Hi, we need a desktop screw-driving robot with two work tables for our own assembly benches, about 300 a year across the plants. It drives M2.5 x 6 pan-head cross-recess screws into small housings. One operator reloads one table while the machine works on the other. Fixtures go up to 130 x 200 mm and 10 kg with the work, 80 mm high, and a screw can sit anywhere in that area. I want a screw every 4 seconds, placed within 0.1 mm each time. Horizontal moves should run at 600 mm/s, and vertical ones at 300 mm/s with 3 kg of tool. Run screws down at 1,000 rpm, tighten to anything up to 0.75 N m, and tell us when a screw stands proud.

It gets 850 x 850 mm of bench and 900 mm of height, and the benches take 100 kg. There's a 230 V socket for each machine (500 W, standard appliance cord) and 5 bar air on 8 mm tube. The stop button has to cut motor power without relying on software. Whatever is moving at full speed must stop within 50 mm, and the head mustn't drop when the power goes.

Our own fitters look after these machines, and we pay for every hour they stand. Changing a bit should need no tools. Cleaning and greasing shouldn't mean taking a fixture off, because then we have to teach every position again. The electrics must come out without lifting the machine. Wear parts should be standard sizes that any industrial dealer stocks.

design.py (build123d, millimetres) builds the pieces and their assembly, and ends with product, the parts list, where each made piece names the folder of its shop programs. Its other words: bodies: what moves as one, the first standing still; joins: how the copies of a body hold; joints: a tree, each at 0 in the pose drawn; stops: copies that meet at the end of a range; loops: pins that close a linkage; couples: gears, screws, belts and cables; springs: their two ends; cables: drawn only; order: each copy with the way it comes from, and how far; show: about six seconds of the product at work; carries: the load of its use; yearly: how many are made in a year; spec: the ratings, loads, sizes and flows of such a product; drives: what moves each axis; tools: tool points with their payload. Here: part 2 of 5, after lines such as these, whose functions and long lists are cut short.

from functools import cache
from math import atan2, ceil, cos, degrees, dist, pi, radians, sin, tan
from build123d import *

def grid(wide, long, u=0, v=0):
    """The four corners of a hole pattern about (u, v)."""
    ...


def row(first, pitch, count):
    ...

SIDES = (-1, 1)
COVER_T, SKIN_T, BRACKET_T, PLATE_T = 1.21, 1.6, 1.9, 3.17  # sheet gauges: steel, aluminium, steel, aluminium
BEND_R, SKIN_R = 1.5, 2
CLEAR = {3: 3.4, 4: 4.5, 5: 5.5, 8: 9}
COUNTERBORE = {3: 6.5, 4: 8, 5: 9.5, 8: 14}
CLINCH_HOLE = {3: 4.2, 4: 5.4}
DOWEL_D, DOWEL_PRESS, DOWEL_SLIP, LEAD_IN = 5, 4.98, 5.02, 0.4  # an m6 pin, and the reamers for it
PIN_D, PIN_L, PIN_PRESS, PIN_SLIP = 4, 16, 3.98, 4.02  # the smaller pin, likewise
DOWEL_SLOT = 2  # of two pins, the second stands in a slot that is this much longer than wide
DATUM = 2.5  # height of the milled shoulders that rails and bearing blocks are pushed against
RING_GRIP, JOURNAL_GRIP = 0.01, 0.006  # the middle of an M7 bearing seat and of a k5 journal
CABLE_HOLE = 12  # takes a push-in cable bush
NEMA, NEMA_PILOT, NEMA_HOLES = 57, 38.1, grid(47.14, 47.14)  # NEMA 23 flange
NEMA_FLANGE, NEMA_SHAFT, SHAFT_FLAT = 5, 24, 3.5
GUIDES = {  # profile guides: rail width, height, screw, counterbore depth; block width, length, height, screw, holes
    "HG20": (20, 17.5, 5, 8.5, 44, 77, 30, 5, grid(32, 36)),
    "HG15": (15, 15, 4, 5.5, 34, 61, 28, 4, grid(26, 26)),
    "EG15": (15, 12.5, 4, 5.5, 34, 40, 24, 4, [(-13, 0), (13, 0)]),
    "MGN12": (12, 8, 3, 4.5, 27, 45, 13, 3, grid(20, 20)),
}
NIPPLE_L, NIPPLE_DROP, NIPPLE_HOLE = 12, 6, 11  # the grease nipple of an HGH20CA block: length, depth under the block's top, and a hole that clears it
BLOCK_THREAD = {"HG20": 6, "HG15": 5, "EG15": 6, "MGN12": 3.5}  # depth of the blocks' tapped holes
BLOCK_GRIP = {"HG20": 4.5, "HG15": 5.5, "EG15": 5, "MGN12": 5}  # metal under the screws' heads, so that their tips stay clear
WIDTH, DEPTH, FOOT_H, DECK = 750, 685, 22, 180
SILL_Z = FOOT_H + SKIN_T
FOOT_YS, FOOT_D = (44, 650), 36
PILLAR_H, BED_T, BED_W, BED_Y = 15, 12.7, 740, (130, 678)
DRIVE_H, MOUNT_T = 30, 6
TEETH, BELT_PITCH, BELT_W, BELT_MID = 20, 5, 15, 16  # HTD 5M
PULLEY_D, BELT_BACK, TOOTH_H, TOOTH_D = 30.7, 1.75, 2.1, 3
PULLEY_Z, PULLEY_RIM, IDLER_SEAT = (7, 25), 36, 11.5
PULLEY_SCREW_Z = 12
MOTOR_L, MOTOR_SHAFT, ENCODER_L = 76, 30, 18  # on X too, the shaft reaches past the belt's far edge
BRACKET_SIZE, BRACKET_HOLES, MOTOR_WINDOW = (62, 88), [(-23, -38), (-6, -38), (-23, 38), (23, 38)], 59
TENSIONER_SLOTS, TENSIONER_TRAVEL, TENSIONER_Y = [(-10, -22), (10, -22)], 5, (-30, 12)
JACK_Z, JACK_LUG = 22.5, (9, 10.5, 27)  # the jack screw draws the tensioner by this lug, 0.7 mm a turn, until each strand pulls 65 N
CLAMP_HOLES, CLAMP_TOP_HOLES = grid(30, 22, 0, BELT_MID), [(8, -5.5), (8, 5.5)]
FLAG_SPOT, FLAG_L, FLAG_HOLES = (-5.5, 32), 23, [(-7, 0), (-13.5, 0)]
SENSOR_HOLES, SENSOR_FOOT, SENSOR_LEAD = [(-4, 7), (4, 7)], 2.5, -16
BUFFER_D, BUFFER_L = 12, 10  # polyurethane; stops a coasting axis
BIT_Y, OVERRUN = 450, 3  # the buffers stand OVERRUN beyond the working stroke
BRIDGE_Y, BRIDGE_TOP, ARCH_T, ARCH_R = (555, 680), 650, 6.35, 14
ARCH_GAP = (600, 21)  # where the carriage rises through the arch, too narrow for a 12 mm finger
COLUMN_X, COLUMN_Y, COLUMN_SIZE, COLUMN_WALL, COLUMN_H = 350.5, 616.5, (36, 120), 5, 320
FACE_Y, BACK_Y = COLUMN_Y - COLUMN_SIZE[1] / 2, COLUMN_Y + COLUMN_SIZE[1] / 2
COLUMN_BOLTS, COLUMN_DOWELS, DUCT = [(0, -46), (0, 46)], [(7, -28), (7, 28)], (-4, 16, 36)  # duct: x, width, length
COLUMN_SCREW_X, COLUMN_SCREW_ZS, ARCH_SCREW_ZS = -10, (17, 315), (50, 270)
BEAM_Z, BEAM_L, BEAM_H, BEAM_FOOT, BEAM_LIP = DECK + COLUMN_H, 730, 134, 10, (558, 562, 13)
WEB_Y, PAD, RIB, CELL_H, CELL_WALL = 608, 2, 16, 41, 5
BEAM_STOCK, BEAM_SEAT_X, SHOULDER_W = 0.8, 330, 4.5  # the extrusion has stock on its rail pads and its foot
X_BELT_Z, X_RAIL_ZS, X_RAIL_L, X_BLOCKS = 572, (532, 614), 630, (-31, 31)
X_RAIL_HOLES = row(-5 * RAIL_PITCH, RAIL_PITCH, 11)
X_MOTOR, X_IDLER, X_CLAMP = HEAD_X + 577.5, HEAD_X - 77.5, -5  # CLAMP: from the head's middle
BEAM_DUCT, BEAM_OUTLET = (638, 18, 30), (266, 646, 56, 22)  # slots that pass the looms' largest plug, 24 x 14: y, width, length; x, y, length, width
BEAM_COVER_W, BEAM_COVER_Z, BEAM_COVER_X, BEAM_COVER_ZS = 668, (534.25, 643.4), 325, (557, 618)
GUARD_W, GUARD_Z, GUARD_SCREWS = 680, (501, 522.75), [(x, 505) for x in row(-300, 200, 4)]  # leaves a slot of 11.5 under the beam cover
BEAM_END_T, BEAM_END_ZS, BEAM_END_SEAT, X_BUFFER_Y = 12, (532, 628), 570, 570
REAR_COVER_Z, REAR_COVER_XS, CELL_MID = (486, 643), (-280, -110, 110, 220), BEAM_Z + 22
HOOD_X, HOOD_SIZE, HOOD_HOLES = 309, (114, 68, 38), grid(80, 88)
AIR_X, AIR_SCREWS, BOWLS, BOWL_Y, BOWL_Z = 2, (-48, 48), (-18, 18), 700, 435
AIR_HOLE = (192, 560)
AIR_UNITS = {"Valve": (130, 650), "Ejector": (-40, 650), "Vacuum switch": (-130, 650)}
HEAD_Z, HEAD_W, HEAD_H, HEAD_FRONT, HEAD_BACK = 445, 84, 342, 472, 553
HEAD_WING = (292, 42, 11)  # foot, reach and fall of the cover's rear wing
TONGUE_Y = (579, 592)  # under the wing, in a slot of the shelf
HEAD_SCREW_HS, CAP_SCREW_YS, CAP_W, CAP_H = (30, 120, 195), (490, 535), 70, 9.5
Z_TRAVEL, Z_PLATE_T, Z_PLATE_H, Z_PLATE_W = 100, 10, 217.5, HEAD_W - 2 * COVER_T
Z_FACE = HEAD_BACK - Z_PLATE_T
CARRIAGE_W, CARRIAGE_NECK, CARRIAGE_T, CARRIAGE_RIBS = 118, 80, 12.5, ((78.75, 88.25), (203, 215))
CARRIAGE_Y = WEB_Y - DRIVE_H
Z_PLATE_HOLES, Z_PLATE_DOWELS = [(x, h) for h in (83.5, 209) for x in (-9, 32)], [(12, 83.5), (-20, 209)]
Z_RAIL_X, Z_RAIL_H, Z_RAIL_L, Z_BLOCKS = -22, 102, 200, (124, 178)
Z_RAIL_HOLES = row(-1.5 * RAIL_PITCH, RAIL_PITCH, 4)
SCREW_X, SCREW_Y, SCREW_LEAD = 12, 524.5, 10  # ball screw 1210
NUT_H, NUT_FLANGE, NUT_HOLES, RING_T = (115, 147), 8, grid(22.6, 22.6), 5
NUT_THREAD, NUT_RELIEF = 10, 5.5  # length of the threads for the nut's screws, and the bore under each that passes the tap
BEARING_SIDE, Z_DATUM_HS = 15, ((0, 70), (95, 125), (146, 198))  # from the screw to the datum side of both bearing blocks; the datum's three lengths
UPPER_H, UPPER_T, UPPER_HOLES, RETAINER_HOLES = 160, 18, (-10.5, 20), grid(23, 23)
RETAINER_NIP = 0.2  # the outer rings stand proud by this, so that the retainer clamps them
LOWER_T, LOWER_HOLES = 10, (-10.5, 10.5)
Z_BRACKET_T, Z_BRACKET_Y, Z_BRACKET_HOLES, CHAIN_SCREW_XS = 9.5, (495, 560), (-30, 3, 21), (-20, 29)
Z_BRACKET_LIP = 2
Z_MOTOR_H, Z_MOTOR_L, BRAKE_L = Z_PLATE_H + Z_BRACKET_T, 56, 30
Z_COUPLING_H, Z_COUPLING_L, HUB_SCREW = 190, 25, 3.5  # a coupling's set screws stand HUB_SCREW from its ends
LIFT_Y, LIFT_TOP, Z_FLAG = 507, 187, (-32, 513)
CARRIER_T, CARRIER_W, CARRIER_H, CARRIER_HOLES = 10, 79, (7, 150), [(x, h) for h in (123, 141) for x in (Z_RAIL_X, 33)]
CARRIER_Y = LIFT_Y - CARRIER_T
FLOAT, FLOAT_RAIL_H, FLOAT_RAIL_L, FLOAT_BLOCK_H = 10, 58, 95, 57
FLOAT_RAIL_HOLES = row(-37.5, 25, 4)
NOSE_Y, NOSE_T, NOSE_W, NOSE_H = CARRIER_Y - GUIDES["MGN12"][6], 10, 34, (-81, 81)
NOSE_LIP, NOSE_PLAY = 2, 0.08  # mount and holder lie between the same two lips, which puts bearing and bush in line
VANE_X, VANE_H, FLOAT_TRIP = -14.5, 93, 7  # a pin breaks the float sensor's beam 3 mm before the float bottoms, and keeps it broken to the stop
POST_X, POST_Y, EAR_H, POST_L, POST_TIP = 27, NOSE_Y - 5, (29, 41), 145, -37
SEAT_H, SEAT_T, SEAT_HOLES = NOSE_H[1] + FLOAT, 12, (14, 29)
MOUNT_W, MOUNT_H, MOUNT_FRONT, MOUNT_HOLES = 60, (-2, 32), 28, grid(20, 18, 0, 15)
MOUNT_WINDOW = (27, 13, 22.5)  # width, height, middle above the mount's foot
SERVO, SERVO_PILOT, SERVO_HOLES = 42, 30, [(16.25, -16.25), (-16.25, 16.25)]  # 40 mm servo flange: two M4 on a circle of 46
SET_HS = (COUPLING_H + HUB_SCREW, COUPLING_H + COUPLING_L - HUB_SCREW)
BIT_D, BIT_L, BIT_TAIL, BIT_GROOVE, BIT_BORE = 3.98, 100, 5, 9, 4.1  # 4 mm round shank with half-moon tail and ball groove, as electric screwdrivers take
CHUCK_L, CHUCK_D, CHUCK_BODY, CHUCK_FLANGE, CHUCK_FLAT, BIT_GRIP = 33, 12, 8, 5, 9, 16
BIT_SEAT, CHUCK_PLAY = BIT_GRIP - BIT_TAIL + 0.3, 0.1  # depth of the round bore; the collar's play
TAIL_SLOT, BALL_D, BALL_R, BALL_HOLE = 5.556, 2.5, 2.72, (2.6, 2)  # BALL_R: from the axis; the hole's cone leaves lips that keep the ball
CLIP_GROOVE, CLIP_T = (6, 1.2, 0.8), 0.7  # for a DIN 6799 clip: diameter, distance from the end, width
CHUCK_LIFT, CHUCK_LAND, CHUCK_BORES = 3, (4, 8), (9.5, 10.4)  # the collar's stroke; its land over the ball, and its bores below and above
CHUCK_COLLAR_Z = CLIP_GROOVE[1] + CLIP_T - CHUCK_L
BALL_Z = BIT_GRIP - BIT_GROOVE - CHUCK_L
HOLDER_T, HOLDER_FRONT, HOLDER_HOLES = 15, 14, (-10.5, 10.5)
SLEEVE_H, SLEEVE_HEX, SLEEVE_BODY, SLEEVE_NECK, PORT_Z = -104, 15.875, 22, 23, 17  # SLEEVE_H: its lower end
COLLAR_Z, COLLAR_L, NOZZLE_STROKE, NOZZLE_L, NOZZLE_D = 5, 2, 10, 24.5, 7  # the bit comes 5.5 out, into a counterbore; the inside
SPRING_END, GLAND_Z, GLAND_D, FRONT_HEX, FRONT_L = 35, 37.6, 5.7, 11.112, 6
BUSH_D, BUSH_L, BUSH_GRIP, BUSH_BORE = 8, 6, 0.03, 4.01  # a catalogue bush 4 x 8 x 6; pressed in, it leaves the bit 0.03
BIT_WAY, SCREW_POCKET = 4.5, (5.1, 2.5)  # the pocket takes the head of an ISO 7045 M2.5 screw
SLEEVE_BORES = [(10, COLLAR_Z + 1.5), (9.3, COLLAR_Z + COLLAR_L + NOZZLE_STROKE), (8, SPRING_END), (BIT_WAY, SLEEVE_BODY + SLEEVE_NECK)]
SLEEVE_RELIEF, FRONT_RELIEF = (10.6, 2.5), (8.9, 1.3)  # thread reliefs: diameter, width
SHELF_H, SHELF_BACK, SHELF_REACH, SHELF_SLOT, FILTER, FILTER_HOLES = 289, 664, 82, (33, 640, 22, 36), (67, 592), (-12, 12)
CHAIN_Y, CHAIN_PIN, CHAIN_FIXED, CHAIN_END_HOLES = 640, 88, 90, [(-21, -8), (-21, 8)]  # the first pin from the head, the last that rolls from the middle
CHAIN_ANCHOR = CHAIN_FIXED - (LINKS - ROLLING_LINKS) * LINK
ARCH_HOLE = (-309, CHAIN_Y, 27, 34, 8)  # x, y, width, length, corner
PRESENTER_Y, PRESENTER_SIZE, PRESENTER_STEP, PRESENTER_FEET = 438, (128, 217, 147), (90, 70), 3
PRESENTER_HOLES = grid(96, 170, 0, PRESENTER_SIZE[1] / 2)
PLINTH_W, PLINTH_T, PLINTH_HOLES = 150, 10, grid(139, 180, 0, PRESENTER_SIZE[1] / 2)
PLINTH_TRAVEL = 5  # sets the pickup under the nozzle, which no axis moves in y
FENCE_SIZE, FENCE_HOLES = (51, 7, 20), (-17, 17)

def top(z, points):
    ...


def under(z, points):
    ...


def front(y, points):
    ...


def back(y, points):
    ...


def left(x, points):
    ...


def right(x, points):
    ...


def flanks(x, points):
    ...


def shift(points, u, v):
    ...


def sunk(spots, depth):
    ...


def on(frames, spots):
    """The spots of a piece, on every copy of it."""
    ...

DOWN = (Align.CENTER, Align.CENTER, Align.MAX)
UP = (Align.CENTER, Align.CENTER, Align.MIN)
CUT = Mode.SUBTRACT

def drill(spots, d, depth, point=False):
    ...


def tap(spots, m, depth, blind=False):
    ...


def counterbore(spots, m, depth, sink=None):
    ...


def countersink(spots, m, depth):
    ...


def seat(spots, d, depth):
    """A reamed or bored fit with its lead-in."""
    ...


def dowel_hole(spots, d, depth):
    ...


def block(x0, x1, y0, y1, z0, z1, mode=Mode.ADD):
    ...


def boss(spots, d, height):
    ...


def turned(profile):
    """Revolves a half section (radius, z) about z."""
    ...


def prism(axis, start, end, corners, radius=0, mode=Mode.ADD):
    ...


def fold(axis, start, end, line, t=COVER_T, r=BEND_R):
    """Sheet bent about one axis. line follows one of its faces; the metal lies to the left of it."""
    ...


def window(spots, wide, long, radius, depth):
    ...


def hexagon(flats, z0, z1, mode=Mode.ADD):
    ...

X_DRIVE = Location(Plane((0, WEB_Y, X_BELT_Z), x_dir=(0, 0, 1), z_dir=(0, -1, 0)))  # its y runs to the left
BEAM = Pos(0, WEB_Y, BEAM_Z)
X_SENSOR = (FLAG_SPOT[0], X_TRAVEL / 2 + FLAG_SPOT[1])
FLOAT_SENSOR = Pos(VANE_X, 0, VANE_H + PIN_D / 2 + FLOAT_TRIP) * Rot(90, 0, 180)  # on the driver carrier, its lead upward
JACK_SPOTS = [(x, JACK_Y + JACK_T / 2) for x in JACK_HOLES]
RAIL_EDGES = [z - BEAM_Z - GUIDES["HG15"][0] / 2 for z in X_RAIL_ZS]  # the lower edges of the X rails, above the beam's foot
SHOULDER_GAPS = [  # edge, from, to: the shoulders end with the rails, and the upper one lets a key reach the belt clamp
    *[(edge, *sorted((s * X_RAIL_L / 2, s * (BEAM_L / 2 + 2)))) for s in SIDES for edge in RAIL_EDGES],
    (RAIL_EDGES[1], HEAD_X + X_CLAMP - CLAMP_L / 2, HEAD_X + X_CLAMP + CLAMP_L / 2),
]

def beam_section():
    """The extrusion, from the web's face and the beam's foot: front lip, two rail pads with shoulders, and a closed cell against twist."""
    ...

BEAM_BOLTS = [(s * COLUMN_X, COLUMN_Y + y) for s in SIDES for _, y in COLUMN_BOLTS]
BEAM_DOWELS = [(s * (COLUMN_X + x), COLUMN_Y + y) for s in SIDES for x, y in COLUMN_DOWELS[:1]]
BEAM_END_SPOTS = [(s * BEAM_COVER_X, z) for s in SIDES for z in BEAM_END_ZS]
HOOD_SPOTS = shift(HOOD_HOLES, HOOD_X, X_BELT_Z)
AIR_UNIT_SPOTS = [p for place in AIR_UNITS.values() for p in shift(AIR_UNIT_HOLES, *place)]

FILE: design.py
@cache
def make_beam():
    """Both rail seats and their datum shoulders are milled in one set-up, both seats for the columns in another."""
    def here(spots):
        return on([BEAM.inverse()], spots)

    def on_web(points):
        return here(on([X_DRIVE], top(0, points)))

    pad, cell_top = WEB_Y - PAD, BEAM_Z + CELL_H
    with BuildPart() as part:
        extrude(beam_section(), BEAM_L / 2, both=True)
        for edge in RAIL_EDGES:
            block(-BEAM_L / 2, BEAM_L / 2, -PAD - DATUM, -PAD, edge, edge + 30, CUT)
        for edge, start, end in SHOULDER_GAPS:
            block(start, end, -PAD - DATUM, -PAD, edge - SHOULDER_W, edge, CUT)
        for s in SIDES:
            block(s * BEAM_SEAT_X, s * BEAM_L / 2, BEAM_LIP[0] - WEB_Y, BACK_Y - WEB_Y, -BEAM_STOCK, 0, CUT)
        tap(here(front(pad, [(x, z) for z in X_RAIL_ZS for x in X_RAIL_HOLES])), 4, RIB)
        tap(here(front(pad, BEAM_END_SPOTS)), 5, RIB)
        tap(here(front(BEAM_LIP[0], GUARD_SCREWS)), 3, 8, blind=True)
        seat(on_web([(0, -X_MOTOR)]), NEMA_PILOT, MOUNT_T)
        tap(on_web(shift(NEMA_HOLES, 0, -X_MOTOR) + [(x, -X_IDLER - y) for x, y in TENSIONER_SLOTS + JACK_SPOTS]), 4, MOUNT_T)
        tap(on_web(shift(SENSOR_HOLES, *X_SENSOR)), 3, MOUNT_T)
        drill(on_web([(X_SENSOR[0], X_SENSOR[1] + SENSOR_LEAD)]), CABLE_HOLE, MOUNT_T)
        drill(here(under(BEAM_Z, BEAM_BOLTS)), CLEAR[8], BEAM_FOOT)
        seat(here(under(BEAM_Z, BEAM_DOWELS[:1])), DOWEL_SLIP, BEAM_FOOT)
        window(here(under(BEAM_Z, BEAM_DOWELS[1:])), DOWEL_SLIP + DOWEL_SLOT, DOWEL_SLIP, DOWEL_SLIP / 2, BEAM_FOOT)
        window(here(top(cell_top, [(s * (COLUMN_X + DUCT[0]), BEAM_DUCT[0]) for s in SIDES])), *BEAM_DUCT[1:], 6.7, CELL_H)
        window(here(top(cell_top, [BEAM_OUTLET[:2]])), *BEAM_OUTLET[2:], 6.7, CELL_H + BEAM_STOCK)  # a finger lifts the right loom out from below
        drill(here(top(cell_top, BEAM_BOLTS[1::2])), COUNTERBORE[8], CELL_WALL)  # the way to the rear bolts
        tap(here(top(cell_top, AIR_UNIT_SPOTS)), 3, CELL_WALL)
        tap(here(back(BACK_Y, [(x, CELL_MID) for x in REAR_COVER_XS] + HOOD_SPOTS[:2])), 3, CELL_WALL)
        tap(here(back(BACK_Y, [(AIR_X + x, CELL_MID) for x in AIR_SCREWS])), 4, CELL_WALL)
    return part.part


@cache
def make_beam_end_block():
    """Bridges the belt, and carries a buffer and the front cover. Its origin is on the rail pads, level with the belt."""
    face, step, seat_y = (y - WEB_Y + PAD for y in (FACE_Y, BEAM_LIP[1] + 2, BEAM_END_SEAT))
    low, high, ledge = BEAM_Z + 23 - X_BELT_Z, BEAM_Z + BEAM_H - X_BELT_Z, BEAM_Z + 40 - X_BELT_Z
    with BuildPart() as part:
        prism("x", -BEAM_END_T / 2, BEAM_END_T / 2, [(0, low), (0, high), (face, high), (face, ledge), (step, ledge), (step, low)])
        fillet(part.edges().filter_by(Axis.X).sort_by_distance((0, step, ledge))[0], 3.5)
        window(right(BEAM_END_T / 2, [(0, 0)]), 42, 58, 5, BEAM_END_T)
        counterbore(front(face, [(0, z - X_BELT_Z) for z in BEAM_END_ZS]), 5, -face, seat_y - face)
        tap(front(face, [(0, z - X_BELT_Z) for z in BEAM_COVER_ZS]), 3, 9, blind=True)
        tap(right(BEAM_END_T / 2, [(X_BUFFER_Y - WEB_Y + PAD, 0)]), 4, BEAM_END_T)
    return part.part


ARCH_X = COLUMN_X + COLUMN_SIZE[0] / 2 + ARCH_T
ARCH_SCREWS = [(COLUMN_Y + y, z) for _, y in COLUMN_DOWELS for z in ARCH_SCREW_ZS]
ANCHOR_SPOTS = [(CHAIN_ANCHOR + x, CHAIN_Y + y) for x, y in CHAIN_END_HOLES]


@cache
def make_arch():
    """The black band round the bridge. Its origin is on the deck, under its front edge."""
    height, y0 = BRIDGE_TOP - DECK, BRIDGE_Y[0]
    with BuildPart() as part:
        fold("y", 0, BRIDGE_Y[1] - y0, [(ARCH_X, 0.5), (ARCH_X, height), (-ARCH_X, height), (-ARCH_X, 0.5)], ARCH_T, ARCH_R)
        window(top(height, [(0, 0)]), ARCH_GAP[0], 2 * ARCH_GAP[1], 5, ARCH_T)
        window(top(height, [(ARCH_HOLE[0], ARCH_HOLE[1] - y0)]), *ARCH_HOLE[2:], ARCH_T)
        countersink(flanks(ARCH_X, shift(ARCH_SCREWS, -y0, 0)), 4, ARCH_T)
        tap(top(height, shift(ANCHOR_SPOTS, 0, -y0)), 3, ARCH_T)
        drill(left(-ARCH_X, [(WEB_Y - JACK_Z - y0, X_BELT_Z - DECK)]), CLEAR[4], ARCH_T)  # a key reaches the X belt's jack screw
    return part.part


@cache
def make_right_column_cover():
    """Its origin is at the foot of the column's front face."""
    half, seam, radius = COLUMN_SIZE[0] / 2, BEAM_COVER_W / 2 + 0.3 - COLUMN_X, ARCH_R - 0.3
    inner, outer, high = -half - COVER_T, half - 0.3, BEAM_COVER_Z[1] - DECK
    with BuildPart() as part:
        fold("z", 0.5, COLUMN_H - 0.5, [(inner, COLUMN_SIZE[1]), (inner, -COVER_T), (outer, -COVER_T)])
        with BuildSketch(Plane.XZ) as face:
            with Locations((seam, 0.5)):
                Rectangle(outer - seam, high - 0.5, align=Align.MIN)
            fillet(face.vertices().sort_by_distance((outer, high))[0], radius)
        extrude(amount=COVER_T)
        drill(front(-COVER_T, [(COLUMN_SCREW_X, z) for z in COLUMN_SCREW_ZS]), 3.6, COVER_T)
    return part.part


@cache
def make_left_column_cover():
    with BuildPart() as part:
        add(mirror(make_right_column_cover(), Plane.YZ, mode=Mode.PRIVATE))
    return part.part


@cache
def make_beam_cover():
    """With the head at the left, its right end swings forward and it slides out sideways."""
    height = BEAM_COVER_Z[1] - BEAM_COVER_Z[0]
    with BuildPart() as part:
        fold("x", -BEAM_COVER_W / 2, BEAM_COVER_W / 2, [(8, height), (-SKIN_T, height), (-SKIN_T, 0), (7, 0)], SKIN_T)
        drill(front(-SKIN_T, [(s * BEAM_COVER_X, z - BEAM_COVER_Z[0]) for s in SIDES for z in BEAM_COVER_ZS]), 3.6, SKIN_T)
    return part.part


@cache
def make_slot_guard():
    with BuildPart() as part:
        prism("y", -COVER_T, 0, [(-GUARD_W / 2, 0), (GUARD_W / 2, 0), (GUARD_W / 2, GUARD_Z[1] - GUARD_Z[0]), (-GUARD_W / 2, GUARD_Z[1] - GUARD_Z[0])], 2)
        drill(front(-COVER_T, shift(GUARD_SCREWS, 0, -GUARD_Z[0])), 4, COVER_T)
    return part.part


REAR_COVER_SCREWS = [(x, CELL_MID) for x in REAR_COVER_XS] + [(s * (COLUMN_X + COLUMN_SCREW_X), DECK + COLUMN_SCREW_ZS[1]) for s in SIDES]


@cache
def make_rear_cover():
    (low, high), half = REAR_COVER_Z, ARCH_X - ARCH_T - 0.5
    with BuildPart() as part:
        fold("x", 20 - half, half - 20, [(COVER_T, 0), (COVER_T, high - low), (-12, high - low)])
        prism("y", 0, COVER_T, [(-half, 0), (half, 0), (half, high - low - 16), (half - 13, high - low - 3), (13 - half, high - low - 3), (-half, high - low - 16)])
        drill(back(COVER_T, shift(REAR_COVER_SCREWS + HOOD_SPOTS[:2], 0, -low)), 3.6, COVER_T)
        drill(back(COVER_T, [(AIR_X + x, CELL_MID - low) for x in AIR_SCREWS]), 5, COVER_T)
        drill(back(COVER_T, shift(HOOD_SPOTS[2:], 0, -low)), CLINCH_HOLE[3], COVER_T)
        drill(back(COVER_T, shift([AIR_HOLE], 0, -low)), CABLE_HOLE, COVER_T)
        drill(back(COVER_T, [(AIR_UNITS["Vacuum switch"][0], AIR_HOLE[1] - low)]), 10, COVER_T)  # a screwdriver reaches the vacuum switch's trimmer
        window(back(COVER_T, [(HOOD_X, X_BELT_Z - low)]), HOOD_SIZE[0] - 5, MOTOR_WINDOW + 2, 2, COVER_T)
    return part.part


@cache
def make_motor_hood():
    wide, high, deep = HOOD_SIZE
    corner, rim = BEND_R + COVER_T + 0.5, high / 2 + 16
    with BuildPart() as part:
        hat = [(COVER_T, -rim), (COVER_T, -high / 2), (deep, -high / 2), (deep, high / 2), (COVER_T, high / 2), (COVER_T, rim)]
        fold("x", corner - wide / 2, wide / 2 - corner, hat)
        fold("z", corner - high / 2, high / 2 - corner, [(wide / 2, 0.5), (wide / 2, deep), (-wide / 2, deep), (-wide / 2, 0.5)])
        drill(back(COVER_T, HOOD_HOLES), 3.6, COVER_T)
        window(back(deep, [(x, 0) for x in row(-36, 12, 7)]), 4, 40, 2, COVER_T)
    return part.part


# ---------------------------------------------------------------- head
BELT_H = X_BELT_Z - HEAD_Z
CARRIAGE_BLOCK_HOLES = [p for z in X_RAIL_ZS for x in X_BLOCKS for p in shift(GUIDES["HG15"][8], x, z - HEAD_Z)]
CARRIAGE_CLAMP_HOLES = [(X_CLAMP + y, BELT_H + x) for x, y in CLAMP_TOP_HOLES]
CARRIAGE_SINK = CARRIAGE_T - BLOCK_GRIP["HG15"]
Z_BLOCK_HOLES = [p for h in Z_BLOCKS for p in shift(GUIDES["EG15"][8], Z_RAIL_X, h)]
BEARING_BLOCK_SPOTS = [(SCREW_X + x, UPPER_H + UPPER_T / 2) for x in UPPER_HOLES] + [(SCREW_X + x, LOWER_T / 2) for x in LOWER_HOLES]
PLATE_MID = Z_FACE + Z_PLATE_T / 2
SCREW_BACK = Z_FACE - SCREW_Y


@cache
def make_x_carriage():
    """Its two ribs reach over and under the beam cover to the Z plate."""
    reach, foot, shoulder, high = CARRIAGE_Y - HEAD_BACK, 68.5, 190, CARRIAGE_RIBS[1][1]
    half, neck = CARRIAGE_W / 2, CARRIAGE_NECK / 2
    with BuildPart() as part:
        prism("y", -CARRIAGE_T, 0, [(-half, foot), (half, foot), (half, shoulder - 19), (half - 9, shoulder), (neck, shoulder + 6), (neck, high), (-neck, high),
                                    (-neck, shoulder + 6), (9 - half, shoulder), (-half, shoulder - 19)])
        fillet([part.edges().filter_by(Axis.Y).sort_by_distance((s * neck, 0, shoulder + 6))[0] for s in SIDES], 7)
        block(-half, half, -3, 0, shoulder - 1, high, CUT)  # the neck is thinned for the slot in the arch
        for low, rib_top in CARRIAGE_RIBS:
            block(-neck, neck, -reach, -CARRIAGE_T, low, rib_top)
        counterbore(front(-CARRIAGE_T, CARRIAGE_BLOCK_HOLES + CARRIAGE_CLAMP_HOLES), 4, CARRIAGE_T, CARRIAGE_SINK)
        tap(front(-CARRIAGE_T, [(-FLAG_SPOT[1], BELT_H + FLAG_SPOT[0] + x) for x, _ in FLAG_HOLES]), 3, CARRIAGE_T)
        tap(front(-reach, Z_PLATE_HOLES), 5, 11, blind=True)
        dowel_hole(front(-reach, Z_PLATE_DOWELS), DOWEL_PRESS, 10)
    return part.part


@cache
def make_z_plate():
    """The rail is pushed against one side of its datum and both bearing blocks against the other, so screw and rail run parallel."""
    with BuildPart() as part:
        block(-Z_PLATE_W / 2, Z_PLATE_W / 2, 0, Z_PLATE_T, 0, Z_PLATE_H)
        for low, high in Z_DATUM_HS:
            block(Z_RAIL_X + GUIDES["EG15"][0] / 2, SCREW_X - BEARING_SIDE, -DATUM, 0, low, high)
        drill(front(0, CARRIAGE_CLAMP_HOLES), 7.5, Z_PLATE_T)  # with Z down, the belt clamp's screws come out through these
        dowel_hole(top(Z_PLATE_H, [(SCREW_X, Z_PLATE_T / 2)]), PIN_PRESS, PIN_L / 2)
        counterbore(front(0, Z_PLATE_HOLES), 5, Z_PLATE_T)
        tap(front(0, [(Z_RAIL_X, Z_RAIL_H + h) for h in Z_RAIL_HOLES]), 4, Z_PLATE_T)
        seat(back(Z_PLATE_T, Z_PLATE_DOWELS), DOWEL_SLIP, Z_PLATE_T)
        counterbore(back(Z_PLATE_T, BEARING_BLOCK_SPOTS), 4, Z_PLATE_T)
        tap(top(Z_PLATE_H, [(x, Z_PLATE_T / 2) for x in Z_BRACKET_HOLES]), 4, 9, blind=True)
        tap(flanks(Z_PLATE_W / 2, [(Z_PLATE_T / 2, h) for h in HEAD_SCREW_HS]), 3, 8, blind=True)
    return part.part


@cache
def make_upper_bearing_block():
    height = UPPER_T - RETAINER_NIP
    with BuildPart() as part:
        prism("z", 0, height, [(-BEARING_SIDE, -16), (26, -16), (26, SCREW_BACK), (-BEARING_SIDE, SCREW_BACK)], 1)
        drill(top(height, [(0, 0)]), 17, height)
        seat(top(height, [(0, 0)]), 22, 2 * 7 - RETAINER_NIP)  # a pair of 708 angular-contact bearings, back to back
        tap(top(height, RETAINER_HOLES), 3, 5, blind=True)
        tap(back(SCREW_BACK, [(x, UPPER_T / 2) for x in UPPER_HOLES]), 4, 8, blind=True)
    return part.part


@cache
def make_bearing_retainer():
    with BuildPart() as part:
        with BuildSketch():
            RectangleRounded(31, 31, 3)
            Circle(9, mode=CUT)
            with Locations(*RETAINER_HOLES):
                Circle(CLEAR[3] / 2, mode=CUT)
        extrude(amount=BRACKET_T)
    return part.part


@cache
def make_lower_bearing_block():
    with BuildPart() as part:
        prism("z", 0, LOWER_T, [(-BEARING_SIDE, -14), (BEARING_SIDE, -14), (BEARING_SIDE, SCREW_BACK), (-BEARING_SIDE, SCREW_BACK)], 1)
        drill(under(0, [(0, 0)]), 14, LOWER_T)
        seat(under(0, [(0, 0)]), 19 + RING_GRIP, 7)  # H7, and 1 deeper than the 626 bearing: this end floats
        tap(back(SCREW_BACK, [(x, LOWER_T / 2) for x in LOWER_HOLES]), 4, 8, blind=True)
    return part.part


@cache
def make_z_motor_bracket():
    def here(points):
        return shift(points, -SCREW_X, -SCREW_Y)

    near, far = Z_BRACKET_Y
    with BuildPart() as part:
        prism("z", -Z_BRACKET_LIP, Z_BRACKET_T, here([(-40.5, near), (40.5, near), (40.5, far), (-40.5, far)]), 2)
        prism("z", -Z_BRACKET_LIP, 0, here([(-41, near), (41, near), (41, HEAD_BACK), (-41, HEAD_BACK)]), mode=CUT)  # the lip behind the Z plate and a pin centre the motor on the screw
        window(top(Z_BRACKET_T, here([(SCREW_X, PLATE_MID + 0.5)])), PIN_SLIP, PIN_SLIP + DOWEL_SLOT, PIN_SLIP / 2, Z_BRACKET_T)
        seat(top(Z_BRACKET_T, [(0, 0)]), NEMA_PILOT, Z_BRACKET_T)
        tap(top(Z_BRACKET_T, NEMA_HOLES), 4, Z_BRACKET_T)
        counterbore(top(Z_BRACKET_T, here([(x, PLATE_MID) for x in Z_BRACKET_HOLES])), 4, Z_BRACKET_T)
        tap(top(Z_BRACKET_T, here([(Z_FLAG[0] + x, Z_FLAG[1] - y) for x, y in SENSOR_HOLES])), 3, Z_BRACKET_T)
        drill(top(Z_BRACKET_T, here([(Z_FLAG[0], Z_FLAG[1] - SENSOR_LEAD)])), CABLE_HOLE, Z_BRACKET_T)
        tap(back(far - SCREW_Y, [(x - SCREW_X, Z_BRACKET_T / 2) for x in CHAIN_SCREW_XS]), 4, 8, blind=True)
    return part.part


LIFT_T = Z_FACE - GUIDES["EG15"][6] - LIFT_Y


@cache
def make_lift_block():
    """Sits on both guide blocks and holds the ball nut, whose screw holes are tapped from below, clear of the upright."""
    (low, high), nut = NUT_H, (SCREW_X, SCREW_Y - LIFT_Y)
    with BuildPart() as part:
        prism("y", 0, LIFT_T, [(-40, low), (39, low), (39, high), (-7.5, high), (-7.5, high + 14), (-4, high + 22), (-4, LIFT_TOP), (-40, LIFT_TOP)])
        fillet([part.edges().filter_by(Axis.Y).sort_by_distance((-7.5, 0, h))[0] for h in (high, high + 14)], 3.3)
        block(-4, 39, LIFT_T, Z_FACE - LIFT_Y - DATUM - 0.5, low, high)
        seat(top(high, [nut]), 24, high - low)  # nut of the 1210 ball screw
        drill(under(low, shift(NUT_HOLES, *nut)), NUT_RELIEF, high - low - NUT_THREAD, point=True)
        tap(top(high, shift(NUT_HOLES, *nut)), 4, NUT_THREAD)
        counterbore(front(0, Z_BLOCK_HOLES), 4, LIFT_T, LIFT_T - BLOCK_GRIP["EG15"])
        tap(front(0, CARRIER_HOLES[::2]), 5, LIFT_T)
        tap(front(0, CARRIER_HOLES[1::2]), 5, 12, blind=True)
        tap(top(LIFT_TOP, [(Z_FLAG[0] - x, Z_FLAG[1] - LIFT_Y) for x, _ in FLAG_HOLES]), 3, 6, blind=True)
    return part.part


@cache
def make_driver_carrier():
    with BuildPart() as part:
        with BuildSketch(Plane.XZ):
            with Locations((0, sum(CARRIER_H) / 2)):
                RectangleRounded(CARRIER_W, CARRIER_H[1] - CARRIER_H[0], 3)
        extrude(amount=-CARRIER_T)
        counterbore(front(0, CARRIER_HOLES), 5, CARRIER_T)
        tap(front(0, [(0, FLOAT_RAIL_H + h) for h in FLOAT_RAIL_HOLES]), 3, CARRIER_T)
        tap(on([FLOAT_SENSOR], top(0, SENSOR_HOLES)), 3, CARRIER_T)
        counterbore(back(CARRIER_T, [(x, SEAT_H + SEAT_T / 2) for x in SEAT_HOLES]), 4, CARRIER_T)
    return part.part


@cache
def make_spring_seat():
    """Carries the spring post, and stops the driver at the top of its float."""
    with BuildPart() as part:
        prism("z", 0, SEAT_T, [(8, NOSE_Y - NOSE_T - CARRIER_Y), (35, NOSE_Y - NOSE_T - CARRIER_Y), (35, 0), (8, 0)], 1)
        tap(top(SEAT_T, [(POST_X, POST_Y - CARRIER_Y)]), 4, SEAT_T)
        tap(back(0, [(x, SEAT_T / 2) for x in SEAT_HOLES]), 4, 8, blind=True)
    return part.part


FLOAT_BLOCK_HOLES = shift(GUIDES["MGN12"][8], 0, FLOAT_BLOCK_H)
HOLDER_H = NOSE_H[0] + HOLDER_T / 2


@cache
def make_nose_bracket():
    half, (low, high), ear = NOSE_W / 2 + NOSE_LIP, NOSE_H, POST_X + 6
    horn, crest = 2 * VANE_X + half, VANE_H + 5
    with BuildPart() as part:
        prism("y", -NOSE_T, 0, [(-half, low), (half, low), (half, EAR_H[0]), (ear, EAR_H[0]), (ear, EAR_H[1]), (half, EAR_H[1]), (half, high),
                                (horn, high), (horn, crest), (-half, crest)])
        fillet([part.edges().filter_by(Axis.Y).sort_by_distance((x, 0, h))[0] for x, h in ((half, EAR_H[0]), (half, EAR_H[1]), (horn, high))], 3.3)
        for s in SIDES:
            block(s * NOSE_W / 2, s * half, -NOSE_T - NOSE_LIP, -NOSE_T, low, MOUNT_H[1])
        seat(front(-NOSE_T, [(VANE_X, VANE_H)]), PIN_PRESS, NOSE_T)
        counterbore(front(-NOSE_T, FLOAT_BLOCK_HOLES), 3, NOSE_T, NOSE_T - BLOCK_GRIP["MGN12"])
        tap(front(-NOSE_T, [(x, HOLDER_H) for x in HOLDER_HOLES]), 4, NOSE_T)
        counterbore(back(0, MOUNT_HOLES), 4, NOSE_T)
        drill(top(EAR_H[1], [(POST_X, POST_Y - NOSE_Y)]), CLEAR[4], EAR_H[1] - EAR_H[0])
    return part.part


NOSE_REACH, NECK = NOSE_Y - NOSE_T - BIT_Y, (NOSE_W - NOSE_PLAY) / 2


@cache
def make_driver_mount():
    height, half, rear = MOUNT_H[1] - MOUNT_H[0], MOUNT_W / 2, NOSE_REACH - 6
    with BuildPart() as part:
        prism("z", 0, height, [(-half, -MOUNT_FRONT), (half, -MOUNT_FRONT), (half, rear), (-half, rear)], 2)
        block(-NECK, NECK, rear, NOSE_REACH, 0, height)
        fillet([part.edges().filter_by(Axis.Z).sort_by_distance((s * NECK, rear, 0))[0] for s in SIDES], 3.3)
        drill(left(-half, [(0, h - MOUNT_H[0]) for h in SET_HS]), CLEAR[4], half)  # the way to the coupling's set screws
        seat(top(height, [(0, 0)]), SERVO_PILOT, height - 10)
        drill(under(0, [(0, 0)]), 13, height)
        seat(under(0, [(0, 0)]), 16 - RING_GRIP, 5)  # 688 bearing
        window(front(-MOUNT_FRONT, [(0, MOUNT_WINDOW[2])]), *MOUNT_WINDOW[:2], MOUNT_WINDOW[1] / 2, MOUNT_FRONT)
        tap(top(height, SERVO_HOLES), 4, 6, blind=True)
        tap(back(NOSE_REACH, shift(MOUNT_HOLES, 0, -MOUNT_H[0])), 4, 8, blind=True)
    return part.part


@cache
def make_nose_holder():
    with BuildPart() as part:
        block(-NECK, NECK, -HOLDER_FRONT, NOSE_REACH, 0, HOLDER_T)
        fillet(part.edges().filter_by(Axis.Z).group_by(Axis.Y)[0], 1)
        drill(top(HOLDER_T, [(0, 0)]), 12, HOLDER_T)  # tapped M12 x 1: the sleeve's height is set here
        counterbore(front(-HOLDER_FRONT, [(x, HOLDER_T / 2) for x in HOLDER_HOLES]), 4, HOLDER_FRONT + NOSE_REACH)
    return part.part


JOURNAL = [(4 + JOURNAL_GRIP / 2, 0), (4 + JOURNAL_GRIP / 2, 5), (3.99, 6), (3.99, 20 - LEAD_IN), (3.99 - LEAD_IN, 20)]  # ground: tight in the bearing, free in the coupling


@cache
def make_bit_holder():
    """A hardened quick-change chuck: the floor of a cross slot drives the bit's half-moon tail, and a ball keeps the bit in. Its shoulder passes the thrust to the 688 bearing."""
    r, body, shoulder, journal = CHUCK_D / 2, (CHUCK_BODY - CHUCK_PLAY) / 2, 5.2, JOURNAL[-1][1]
    root, low, high, tail = CLIP_GROOVE[0] / 2, CLIP_GROOVE[1] - CHUCK_L, sum(CLIP_GROOVE[1:]) - CHUCK_L, BIT_GRIP - CHUCK_L
    with BuildPart() as part:
        turned([(0, -CHUCK_L), (body - LEAD_IN, -CHUCK_L), (body, LEAD_IN - CHUCK_L), (body, low), (root, low), (root, high), (body, high), (body, -CHUCK_FLANGE), (r, -CHUCK_FLANGE),
                (r, -1), (shoulder, -1), (shoulder, 0), *JOURNAL, (0, journal)])
        seat(under(-CHUCK_L, [(0, 0)]), BIT_BORE, BIT_SEAT)
        block(-4, 4, -4, 0, tail - TAIL_SLOT, tail, CUT)
        drill(back(body, [(0, BALL_Z)]), *BALL_HOLE, point=True)
        block(-4, 4, -4, -SHAFT_FLAT, journal - CHUCK_FLAT, journal, CUT)  # flat for the coupling's set screw
    return part.part


CHUCK_COLLAR_L = -CHUCK_FLANGE - CHUCK_LIFT - CHUCK_COLLAR_Z


@cache
def make_chuck_collar():
    """Its land holds the ball in the bit's groove; pushed up, it lets the bit go."""
    with BuildPart() as part:
        Cylinder(CHUCK_D / 2, CHUCK_COLLAR_L, align=UP)
        drill(under(0, [(0, 0)]), CHUCK_BODY, CHUCK_COLLAR_L)
        drill(under(0, [(0, 0)]), CHUCK_BORES[0], CHUCK_LAND[0], point=True)
        drill(top(CHUCK_COLLAR_L, [(0, 0)]), CHUCK_BORES[1], CHUCK_COLLAR_L - CHUCK_LAND[1])
    return part.part


@cache
def make_sleeve():
    """Vacuum sleeve from hexagon bar: M12 x 1 outside, M10 x 0.75 inside, and an M5 port."""
    high, root, start = SLEEVE_BODY + SLEEVE_NECK, SLEEVE_RELIEF[0] / 2, SLEEVE_BODY + SLEEVE_RELIEF[1]
    with BuildPart() as part:
        hexagon(SLEEVE_HEX, 0, SLEEVE_BODY)
        turned([(0, SLEEVE_BODY), (root, SLEEVE_BODY), (root, start), (6, start), (6, high - 0.8), (5.2, high), (0, high)])
        for d, depth in SLEEVE_BORES:
            drill(under(0, [(0, 0)]), d, depth)
        drill(top(high, [(0, 0)]), GLAND_D, high - GLAND_Z)  # O-ring 4 x 1
        seat(top(high, [(0, 0)]), BUSH_D, BUSH_L)
        tap(front(-SLEEVE_HEX / 2, [(0, PORT_Z)]), 5, SLEEVE_HEX / 2)
    return part.part

@cache
def make_front_holder():
    root, start = FRONT_RELIEF[0] / 2, FRONT_RELIEF[1]
    with BuildPart() as part:
        hexagon(FRONT_HEX, -FRONT_L, 0)
        turned([(0, 0), (root, 0), (root, start), (5, start), (5, COLLAR_Z - 0.5), (4.5, COLLAR_Z), (0, COLLAR_Z)])  # M10 x 0.75
        drill(top(COLLAR_Z, [(0, 0)]), NOZZLE_D, FRONT_L + COLLAR_Z)
    return part.part


@cache
def make_nozzle():
    r = (NOZZLE_D - 0.05) / 2
    with BuildPart() as part:
        turned([(0, -NOZZLE_L), (r - 0.2, -NOZZLE_L), (r, 0.2 - NOZZLE_L), (r, 0), (4.55, 0), (4.55, COLLAR_L), (0, COLLAR_L)])
        drill(under(-NOZZLE_L, [(0, 0)]), BIT_WAY, NOZZLE_L + COLLAR_L)
        seat(under(-NOZZLE_L, [(0, 0)]), *SCREW_POCKET)
    return part.part


@cache
def make_dry_bush():
    r = (BUSH_D + BUSH_GRIP) / 2
    with BuildPart() as part:
        turned([(BUSH_BORE / 2, 0), (r - 0.2, 0), (r, 0.4), (r, BUSH_L), (BUSH_BORE / 2, BUSH_L)])
    return part.part


def coil(outer, wire, length):
    with BuildPart() as part:
        with BuildSketch():
            Circle(outer / 2)
            Circle(outer / 2 - wire, mode=CUT)
        extrude(amount=length)
    return part.part


FLOAT_SPRING, FLOAT_COILS, FLOAT_FREE = (7, 1, SEAT_H - EAR_H[1]), 26, 63  # outside, wire, fitted length; active coils; free length
NOZZLE_SPRING, NOZZLE_COILS, NOZZLE_FREE = (7, 0.6, SPRING_END - COLLAR_Z - COLLAR_L), 14, 47  # 7 N, against 2.3 N of suction
CHUCK_SPRING, CHUCK_COILS, CHUCK_FREE = (10, 0.7, -CHUCK_FLANGE - CHUCK_COLLAR_Z - CHUCK_LAND[1]), 6, 28  # 5 N


@cache
def make_float_spring():
    return coil(*FLOAT_SPRING)


@cache
def make_nozzle_spring():
    return coil(*NOZZLE_SPRING)


@cache
def make_chuck_spring():
    return coil(*CHUCK_SPRING)


HEAD_SCREWS = [(PLATE_MID, h) for h in HEAD_SCREW_HS] + [(y, HEAD_H - 4.5) for y in CAP_SCREW_YS]


@cache
def make_head_cover():
    half, deep = HEAD_W / 2, HEAD_BACK - HEAD_FRONT
    foot, reach, fall = HEAD_WING
    with BuildPart() as part:
        fold("z", 0, HEAD_H, [(-half, deep), (-half, 0), (half, 0), (half, deep)])
        prism("x", half - COVER_T, half, [(deep, foot), (deep + reach, foot), (deep + reach, HEAD_H - fall), (deep, HEAD_H)])  # shields the leads
        block(half - COVER_T, half, TONGUE_Y[0] - HEAD_FRONT, TONGUE_Y[1] - HEAD_FRONT, SHELF_H - PLATE_T - 1, foot)
        window(front(0, [(0, 0)]), NOSE_W + 11, 2 * (MOUNT_H[1] + FLOAT + 1), 4, COVER_T)  # the driver mount's neck passes here
        drill(flanks(half, shift(HEAD_SCREWS, -HEAD_FRONT, 0)), 3.6, COVER_T)
    return part.part


@cache
def make_head_cap():
    deep = HEAD_BACK - HEAD_FRONT
    with BuildPart() as part:
        prism("z", -9, 0, [(-Z_PLATE_W / 2, 1.5), (Z_PLATE_W / 2, 1.5), (Z_PLATE_W / 2, deep), (-Z_PLATE_W / 2, deep)], 2)
        with BuildSketch():
            with Locations((0, deep / 2 + 1)):
                RectangleRounded(CAP_W, deep - 8, 2)
        extrude(amount=CAP_H)
        window(under(-9, [(0, deep / 2 + 1)]), 56, 62, 8, 14)
        tap(flanks(Z_PLATE_W / 2, [(y - HEAD_FRONT, -4.5) for y in CAP_SCREW_YS]), 3, 8, blind=True)
    return part.part


SHELF_SPOTS = [(CHAIN_PIN + x, CHAIN_Y + y) for x, y in CHAIN_END_HOLES]
FILTER_SPOTS = [(FILTER[0], FILTER[1] + y) for y in FILTER_HOLES]


@cache
def make_chain_bracket():
    """Closes the head's back, and carries the chain's moving end and the vacuum filter on its shelf."""
    y0 = Z_BRACKET_Y[1]
    with BuildPart() as part:
        fold("x", -40, 40, [(14, SHELF_H), (0, SHELF_H), (0, Z_PLATE_H - 0.5)], PLATE_T, 3.2)
        shelf = [(-40, y0 + 12), (SHELF_REACH, y0 + 12), (SHELF_REACH, SHELF_BACK), (0, SHELF_BACK), (-40, SHELF_BACK - 50)]
        prism("z", SHELF_H - PLATE_T, SHELF_H, shift(shelf, 0, -y0))
        window(top(SHELF_H, [(SHELF_SLOT[0], SHELF_SLOT[1] - y0)]), *SHELF_SLOT[2:], 5, PLATE_T)
        window(top(SHELF_H, [(HEAD_W / 2 - 0.2, sum(TONGUE_Y) / 2 - y0)]), 3.2, TONGUE_Y[1] - TONGUE_Y[0] + 5, 1.6, PLATE_T)
        drill(top(SHELF_H, shift(SHELF_SPOTS, 0, -y0)), CLINCH_HOLE[3], PLATE_T)
        drill(top(SHELF_H, shift(FILTER_SPOTS, 0, -y0)), CLEAR[3], PLATE_T)
        drill(back(PLATE_T, [(x, Z_PLATE_H + Z_BRACKET_T / 2) for x in CHAIN_SCREW_XS]), CLEAR[4], PLATE_T)
    return part.part


FENCE_YS = (-FENCE_SIZE[1] / 2, PRESENTER_SIZE[1] + FENCE_SIZE[1] / 2)


@cache
def make_presenter_plate():
    with BuildPart() as part:
        with BuildSketch():
            with Locations((0, PRESENTER_SIZE[1] / 2)):
                RectangleRounded(PLINTH_W, PRESENTER_SIZE[1] + 2 * FENCE_SIZE[1] + 2, 3)
        extrude(amount=PLINTH_T)
        window(under(0, PLINTH_HOLES), CLEAR[4], CLEAR[4] + PLINTH_TRAVEL, CLEAR[4] / 2, PLINTH_T)
        counterbore(under(0, PRESENTER_HOLES), 4, PLINTH_T)
        counterbore(under(0, [(x, y) for y in FENCE_YS for x in FENCE_HOLES]), 3, PLINTH_T)
    return part.part


@cache
def make_presenter_fence():
    with BuildPart() as part:
        Box(*FENCE_SIZE, align=UP)
        tap(under(0, [(x, 0) for x in FENCE_HOLES]), 3, 8, blind=True)
    return part.part


# ---------------------------------------------------------------- bought: fasteners
CAP, BUTTON, FLANGED, FLAT, SET = "ISO4762", "ISO7380", "flanged button head screw ISO 7380-2", "ISO10642", "ISO4026"
SCREWS = {  # set screws, and the plain screws of the drives and of moving pieces, go in with medium thread locker
    "Sill screw": (FLAT, 8, 35), "Bed screw": (CAP, 8, 25), "Plate screw": (BUTTON, 5, 8), "Supply screw": (BUTTON, 4, 8), "Unit screw": (CAP, 3, 6),
    "Logic supply screw": (BUTTON, 3, 6), "Idler screw": (FLANGED, 5, 25), "Guard screw": (BUTTON, 3, 8),
    "Card screw": (CAP, 3, 8), "Pan screw": (BUTTON, 4, 10), "Rim screw": (BUTTON, 4, 8), "Rear panel screw": (BUTTON, 4, 8), "Fan screw": (BUTTON, 4, 30),
    "Inlet screw": (BUTTON, 3, 10), "Screen screw": (CAP, 4, 12), "Y rail screw": (CAP, 5, 20), "Bracket screw": (CAP, 5, 16), "Motor screw": (CAP, 4, 12),
    "Pulley screw": (SET, 4, 8), "Tensioner screw": (CAP, 4, 16), "Sensor screw": (CAP, 3, 8), "Flag screw": (BUTTON, 3, 6), "Belt screw": (CAP, 3, 12),
    "Clamp screw": (CAP, 4, 12), "Y end screw": (CAP, 5, 25), "Saddle screw": (CAP, 5, 10), "Table screw": (CAP, 5, 12),
    "Y cover screw": (BUTTON, 3, 8), "Column screw": (CAP, 8, 50), "Beam screw": (CAP, 8, 30), "X rail screw": (CAP, 4, 20), "Beam end screw": (CAP, 5, 45),
    "Carriage screw": (CAP, 4, 10), "Arch screw": (FLAT, 4, 12), "Column cover screw": (BUTTON, 3, 8), "Beam cover screw": (BUTTON, 3, 8),
    "Rear cover screw": (BUTTON, 3, 8), "Hood screw": (BUTTON, 3, 8), "Air set screw": (CAP, 4, 10), "Air unit screw": (CAP, 3, 8), "Z plate screw": (CAP, 5, 12),
    "Z rail screw": (CAP, 4, 16), "Bearing block screw": (CAP, 4, 12), "Retainer screw": (BUTTON, 3, 6), "Z bracket screw": (CAP, 4, 12),
    "Z coupling screw": (SET, 4, 6), "Nut screw": (CAP, 4, 16), "Lift screw": (CAP, 4, 10), "Carrier screw": (CAP, 5, 14), "Float rail screw": (CAP, 3, 12),
    "Seat screw": (CAP, 4, 12), "Nose bracket screw": (CAP, 3, 8), "Mount screw": (CAP, 4, 12), "Holder screw": (CAP, 4, 40), "Servo screw": (CAP, 4, 10),
    "Spindle coupling screw": (SET, 4, 6), "Head cover screw": (BUTTON, 3, 8), "Chain bracket screw": (BUTTON, 4, 10),
    "Chain screw": (BUTTON, 3, 8), "Filter screw": (BUTTON, 3, 8), "Presenter screw": (CAP, 4, 12), "Fence screw": (CAP, 3, 12), "Presenter plate screw": (CAP, 4, 40),
    "Jack screw": (CAP, 4, 16), "Jack block screw": (CAP, 4, 16), "Float sensor screw": (CAP, 3, 8),
}
# A screw that clamps less than its diameter is bought with a locking patch to DIN 267-28, which harms no plastic; so are all of its size, so that none gets mixed up.
SHORT_GRIP = ("Plate screw", "Supply screw", "Pan screw", "Rim screw", "Rear panel screw", "Screen screw", "Card screw", "Sensor screw", "Float sensor screw", "Flag screw", "Belt screw",
              "Saddle screw", "Table screw", "Y cover screw", "Guard screw", "Column cover screw", "Beam cover screw", "Rear cover screw", "Hood screw", "Z plate screw",
              "Retainer screw", "Carrier screw", "Head cover screw", "Chain bracket screw", "Chain screw")
PATCHED = {SCREWS[name] for name in SHORT_GRIP}


@cache
def make_screw(standard, m, length):
    with BuildPart() as part:
        turned([(0, 0), (m / 2, 0), (m / 2, 0.1 * m - length), (0.4 * m, -length), (0, -length)])
        if standard == CAP:
            head = {3: 5.5, 4: 7, 5: 8.5, 8: 13}[m] / 2
            turned([(0, 0), (head, 0), (head, 0.9 * m), (head - 0.1 * m, m), (0, m)])
            hexagon({3: 2.5, 4: 3, 5: 4, 8: 6}[m], 0.45 * m, m, CUT)
        elif standard in (BUTTON, FLANGED):
            turned([(0, 0), (0.95 * m, 0), (0.95 * m, 0.08 * m), (0.75 * m, 0.35 * m), (0.42 * m, 0.55 * m), (0, 0.55 * m)])
            if standard == FLANGED:
                Cylinder(1.18 * m, 0.2 * m, align=UP)
            hexagon(0.63 * m, 0.2 * m, m, CUT)
        elif standard == FLAT:
            turned([(0, 0), (1.12 * m, 0), (0, -1.12 * m)])
            hexagon(0.63 * m, -0.44 * m, 0, CUT)
        else:
            hexagon(m / 2, -0.39 * length, 0, CUT)
    return part.part


def screws(name):
    return [at * make_screw(*SCREWS[name]) for at in AT[name]]


@cache
def make_nut(m, flats, height, crown=0):
    with BuildPart() as part:
        hexagon(flats, 0, height)
        if crown:
            Cylinder(flats / 2 - 0.2, crown, align=UP)
        Cylinder(m / 2, max(height, crown), align=UP, mode=CUT)
    return part.part


@cache
def make_dome_nut():
    with BuildPart() as part:
        hexagon(7, 0, 3.2)
        turned([(0, 3.2), (3.3, 3.2), (3.3, 5), (2.6, 6.8), (1.2, 7.8), (0, 8)])
        Cylinder(2, 4.8, align=UP, mode=CUT)
    return part.part


@cache
def make_ring(bore, outside, height):
    """Washers, standoffs, buffer rings and the rings of ball bearings."""
    return coil(outside, (outside - bore) / 2, height)


@cache
def make_pin(d, length):
    with BuildPart() as part:
        Cylinder(d / 2, length, align=UP)
        chamfer(part.edges().filter_by(GeomType.CIRCLE), d / 10)
    return part.part


@cache
def make_ball():
    with BuildPart() as part:
        Sphere(BALL_D / 2)
    return part.part


@cache
def make_clip():
    with BuildPart() as part:
        add(coil(CHUCK_D, (CHUCK_D - CLIP_GROOVE[0]) / 2, CLIP_T))
        block(0, CHUCK_D, -2.6, 2.6, 0, CLIP_T, CUT)
    return part.part


@cache
def make_threaded_rod():
    with BuildPart() as part:
        Cylinder(2, POST_L, align=DOWN)
    return part.part


@cache
def make_clinch_nut(m):
    outside, height = {3: (6.3, 1.5), 4: (7.9, 2)}[m]
    with BuildPart() as part:
        turned([(m / 2, -0.9), (CLINCH_HOLE[m] / 2, -0.9), (CLINCH_HOLE[m] / 2, 0), (outside / 2, 0), (outside / 2, height), (m / 2, height)])
    return part.part


@cache
def make_deck_pillar():
    """Holds a side strip down, and carries the deck along its window."""
    with BuildPart() as part:
        hexagon(7, 0, PILLAR_H)
        Cylinder(2, 8, align=DOWN)
    return part.part


@cache
def make_o_ring():
    with BuildPart() as part:
        Torus(2.5, 0.5)
    return part.part


@cache
def make_cable_bush(length):
    r = CABLE_HOLE / 2
    with BuildPart() as part:
        turned([(r - 1, -length), (r, -length), (r, 0), (r + 1.2, 0), (r + 1.2, 1.2), (r - 0.4, 1.2), (r - 1, 0.6)])
    return part.part


@cache
def make_loom_bush():
    wide, long, corner = ARCH_HOLE[2:]
    with BuildPart() as part:
        for more, height in ((0, -ARCH_T), (3, 1.2)):
            with BuildSketch():
                RectangleRounded(wide + more, long + more, corner + more / 2)
                RectangleRounded(wide - 2, long - 2, corner - 1, mode=CUT)
            extrude(amount=height)
    return part.part


@cache
def make_foot():
    height = SILL_Z
    with BuildPart() as part:
        turned([(0, -height), (FOOT_D / 2 - 5, -height), (FOOT_D / 2 - 2, 3 - height), (FOOT_D / 2, 0), (4, 0), (4, 16), (0, 16)])
    return part.part


@cache
def make_buffer():
    with BuildPart() as part:
        turned([(0, -8), (2, -8), (2, 0), (BUFFER_D / 2, 0), (BUFFER_D / 2, BUFFER_L - 1), (BUFFER_D / 2 - 1, BUFFER_L), (0, BUFFER_L)])
    return part.part


# ---------------------------------------------------------------- bought: guides and drives
def rail_section(kind, play=0):
    wide, high = GUIDES[kind][:2]
    side = [(wide / 2 + play, 0), (wide / 2 + play, 0.35 * high), (0.4 * wide + play, 0.47 * high), (0.4 * wide + play, 0.63 * high), (wide / 2 + play, 0.75 * high), (wide / 2 + play, high + play)]
    return side + [(-x, z) for x, z in side[::-1]]


@cache
def make_rail(kind, length, holes):
    _, high, m, sink = GUIDES[kind][:4]
    with BuildPart() as part:
        prism("y", -length / 2, length / 2, rail_section(kind))
        drill(top(high, [(0, y) for y in holes]), CLEAR[m], high)
        drill(top(high, [(0, y) for y in holes]), {3: 6, 4: 7.5, 5: 9.5}[m], sink)
    return part.part


@cache
def make_guide_block(kind):
    _, rail_h, _, _, wide, long, high, m, holes = GUIDES[kind]
    with BuildPart() as part:
        block(-wide / 2, wide / 2, -0.33 * long, 0.33 * long, 0.28 * rail_h, high)
        block(0.5 - wide / 2, wide / 2 - 0.5, -long / 2, long / 2, 0.28 * rail_h, high - 0.5)  # end caps with their wipers
        prism("y", -long / 2, long / 2, rail_section(kind, 0.03), mode=CUT)
        drill(top(high, holes), m, BLOCK_THREAD[kind])
        if kind == "HG20":
            for d, length in ((8, 5), (6, NIPPLE_L)):
                boss(front(-long / 2, [(0, high - NIPPLE_DROP)]), d, length)
    return part.part


def square_case(size, relief, z0, z1):
    """A motor's case, with its corners cut away for the flange screws."""
    with BuildSketch(Plane.XY.offset(z0)) as sketch:
        Rectangle(size, size)
        with Locations(*grid(size, size)):
            RectangleRounded(size - 2 * relief, size - 2 * relief, 3.5, mode=CUT)
    extrude(sketch.sketch, z1 - z0)


@cache
def make_stepper_stator(length):
    with BuildPart() as part:
        with BuildSketch():
            RectangleRounded(NEMA, NEMA, 5)
        extrude(amount=-NEMA_FLANGE)
        square_case(NEMA, 19.5, -length, -NEMA_FLANGE)
        Cylinder(NEMA_PILOT / 2 - 0.02, 1.6, align=UP)
        drill(top(0, NEMA_HOLES), 5, NEMA_FLANGE)
        drill(top(-10, [(0, 0)]), 36, length - 20)
        drill(top(2, [(0, 0)]), 8.06, length + 2)
    return part.part


@cache
def make_stepper_rotor(length, shaft, tail):
    with BuildPart() as part:
        turned([(0, -length - tail), (4, -length - tail), (4, 10.05 - length), (17.7, 10.05 - length), (17.7, -10.05), (4, -10.05), (4, shaft - 0.5), (3.5, shaft), (0, shaft)])
        block(-4, 4, -4, -SHAFT_FLAT, 6, shaft, CUT)
    return part.part


MOTOR_SOCKETS = (-10, 10)  # winding, encoder


@cache
def make_encoder():
    with BuildPart() as part:
        square_case(46, 18, -ENCODER_L, 0)
        drill(top(0, [(0, 0)]), 30, ENCODER_L - 3)
        for x in MOTOR_SOCKETS:
            block(x - 7, x + 7, -NEMA / 2, -23, -14, -4)
    return part.part


@cache
def make_brake():
    with BuildPart() as part:
        Cylinder(26, BRAKE_L, align=DOWN)
        drill(top(0, [(0, 0)]), 8.1, BRAKE_L)
        block(-4, 4, -NEMA / 2, -24, -12, -4)
    return part.part


TOOTH_R = PULLEY_D / 2 - TOOTH_H + TOOTH_D / 2


PULLEY_SCREWS = front(-SHAFT_FLAT, [(0, PULLEY_SCREW_Z)]) + right(4, [(0, PULLEY_SCREW_Z)])  # their tips: one on the shaft's flat, one square to it


def pulley_blank():
    """Twenty HTD 5M grooves between two flanges."""
    low, high = PULLEY_Z
    with BuildSketch(Plane.XY.offset(low + 1)) as teeth:
        Circle(PULLEY_D / 2)
        with PolarLocations(TOOTH_R, TEETH):
            Circle(TOOTH_D / 2 + 0.1, mode=CUT)
    extrude(teeth.sketch, high - low - 2)
    boss(top(low, [(0, 0)]) + top(high - 1, [(0, 0)]), PULLEY_RIM, 1)


@cache
def make_pulley():
    low, high = PULLEY_Z
    with BuildPart() as part:
        pulley_blank()
        boss(top(2, [(0, 0)]), 18, low - 2)
        drill(top(high, [(0, 0)]), 8, high)
        drill(sunk(PULLEY_SCREWS, -12), 4, 13)
    return part.part


@cache
def make_idler():
    high = PULLEY_Z[1]
    with BuildPart() as part:
        pulley_blank()
        drill(top(high, [(0, 0)]), 18, high)
        seat(top(high, [(0, 0)]), 22 - RING_GRIP, high - IDLER_SEAT)  # 608 bearings
    return part.part


@cache
def make_belt(span):
    """From the motor's pulley at the origin to the idler at -span."""
    teeth = [(s * TOOTH_R, -y) for s in SIDES for y in row(0, BELT_PITCH, round(span / BELT_PITCH) + 1)]
    for k in range(1, TEETH // 2):
        x, y = TOOTH_R * cos(2 * pi * k / TEETH), TOOTH_R * sin(2 * pi * k / TEETH)
        teeth += [(x, y), (x, -span - y)]
    with BuildPart() as part:
        with BuildSketch(Plane.XY.offset(BELT_MID - BELT_W / 2)):
            with Locations((0, -span / 2)):
                SlotCenterToCenter(span, PULLEY_D + 2 * BELT_BACK, rotation=90)
                SlotCenterToCenter(span, PULLEY_D, rotation=90, mode=CUT)
            with Locations(*teeth):
                Circle(TOOTH_D / 2)
        extrude(amount=BELT_W)
    return part.part


@cache
def make_home_sensor():
    with BuildPart() as part:
        block(-6.7, 6.7, -3, 3, 0, 12)
        block(-3, 3, -3, 3, 5.5, 12, CUT)
        block(-6.7, 6.7, 3, 10.5, 0, SENSOR_FOOT)
        drill(top(SENSOR_FOOT, SENSOR_HOLES), 3.2, SENSOR_FOOT)
    return part.part


JOURNAL_H = UPPER_H + UPPER_T - 2 * 7
LOCKNUT_H = UPPER_H + UPPER_T


@cache
def make_ball_screw():
    end, thread_end, tail = Z_COUPLING_H + 11, LOCKNUT_H + 9, (6 + JOURNAL_GRIP) / 2
    with BuildPart() as part:
        turned([(0, 0), (tail, 0), (tail, 6), (4.5, 6), (4.5, LOWER_T + 1), (6, LOWER_T + 1), (6, JOURNAL_H), (4, JOURNAL_H), (4, thread_end), (3, thread_end), (3, end), (0, end)])
        block(-3, 3, -3, -2.5, Z_COUPLING_H, end, CUT)
    return part.part


@cache
def make_ball_nut():
    with BuildPart() as part:
        with BuildSketch():
            Circle(20)
            Rectangle(31, 30, mode=Mode.INTERSECT)
        extrude(amount=NUT_FLANGE)
        Cylinder(11.99, NUT_H[1] - NUT_H[0], align=DOWN)
        drill(top(NUT_FLANGE, NUT_HOLES), CLEAR[4], NUT_FLANGE)
        drill(top(NUT_FLANGE, [(0, 0)]), 12.06, 50)
    return part.part


@cache
def make_locknut():
    with BuildPart() as part:
        Cylinder(6, 2, align=UP)
        hexagon(12, 2, 7)
        drill(top(7, [(0, 0)]), 8, 7)
    return part.part
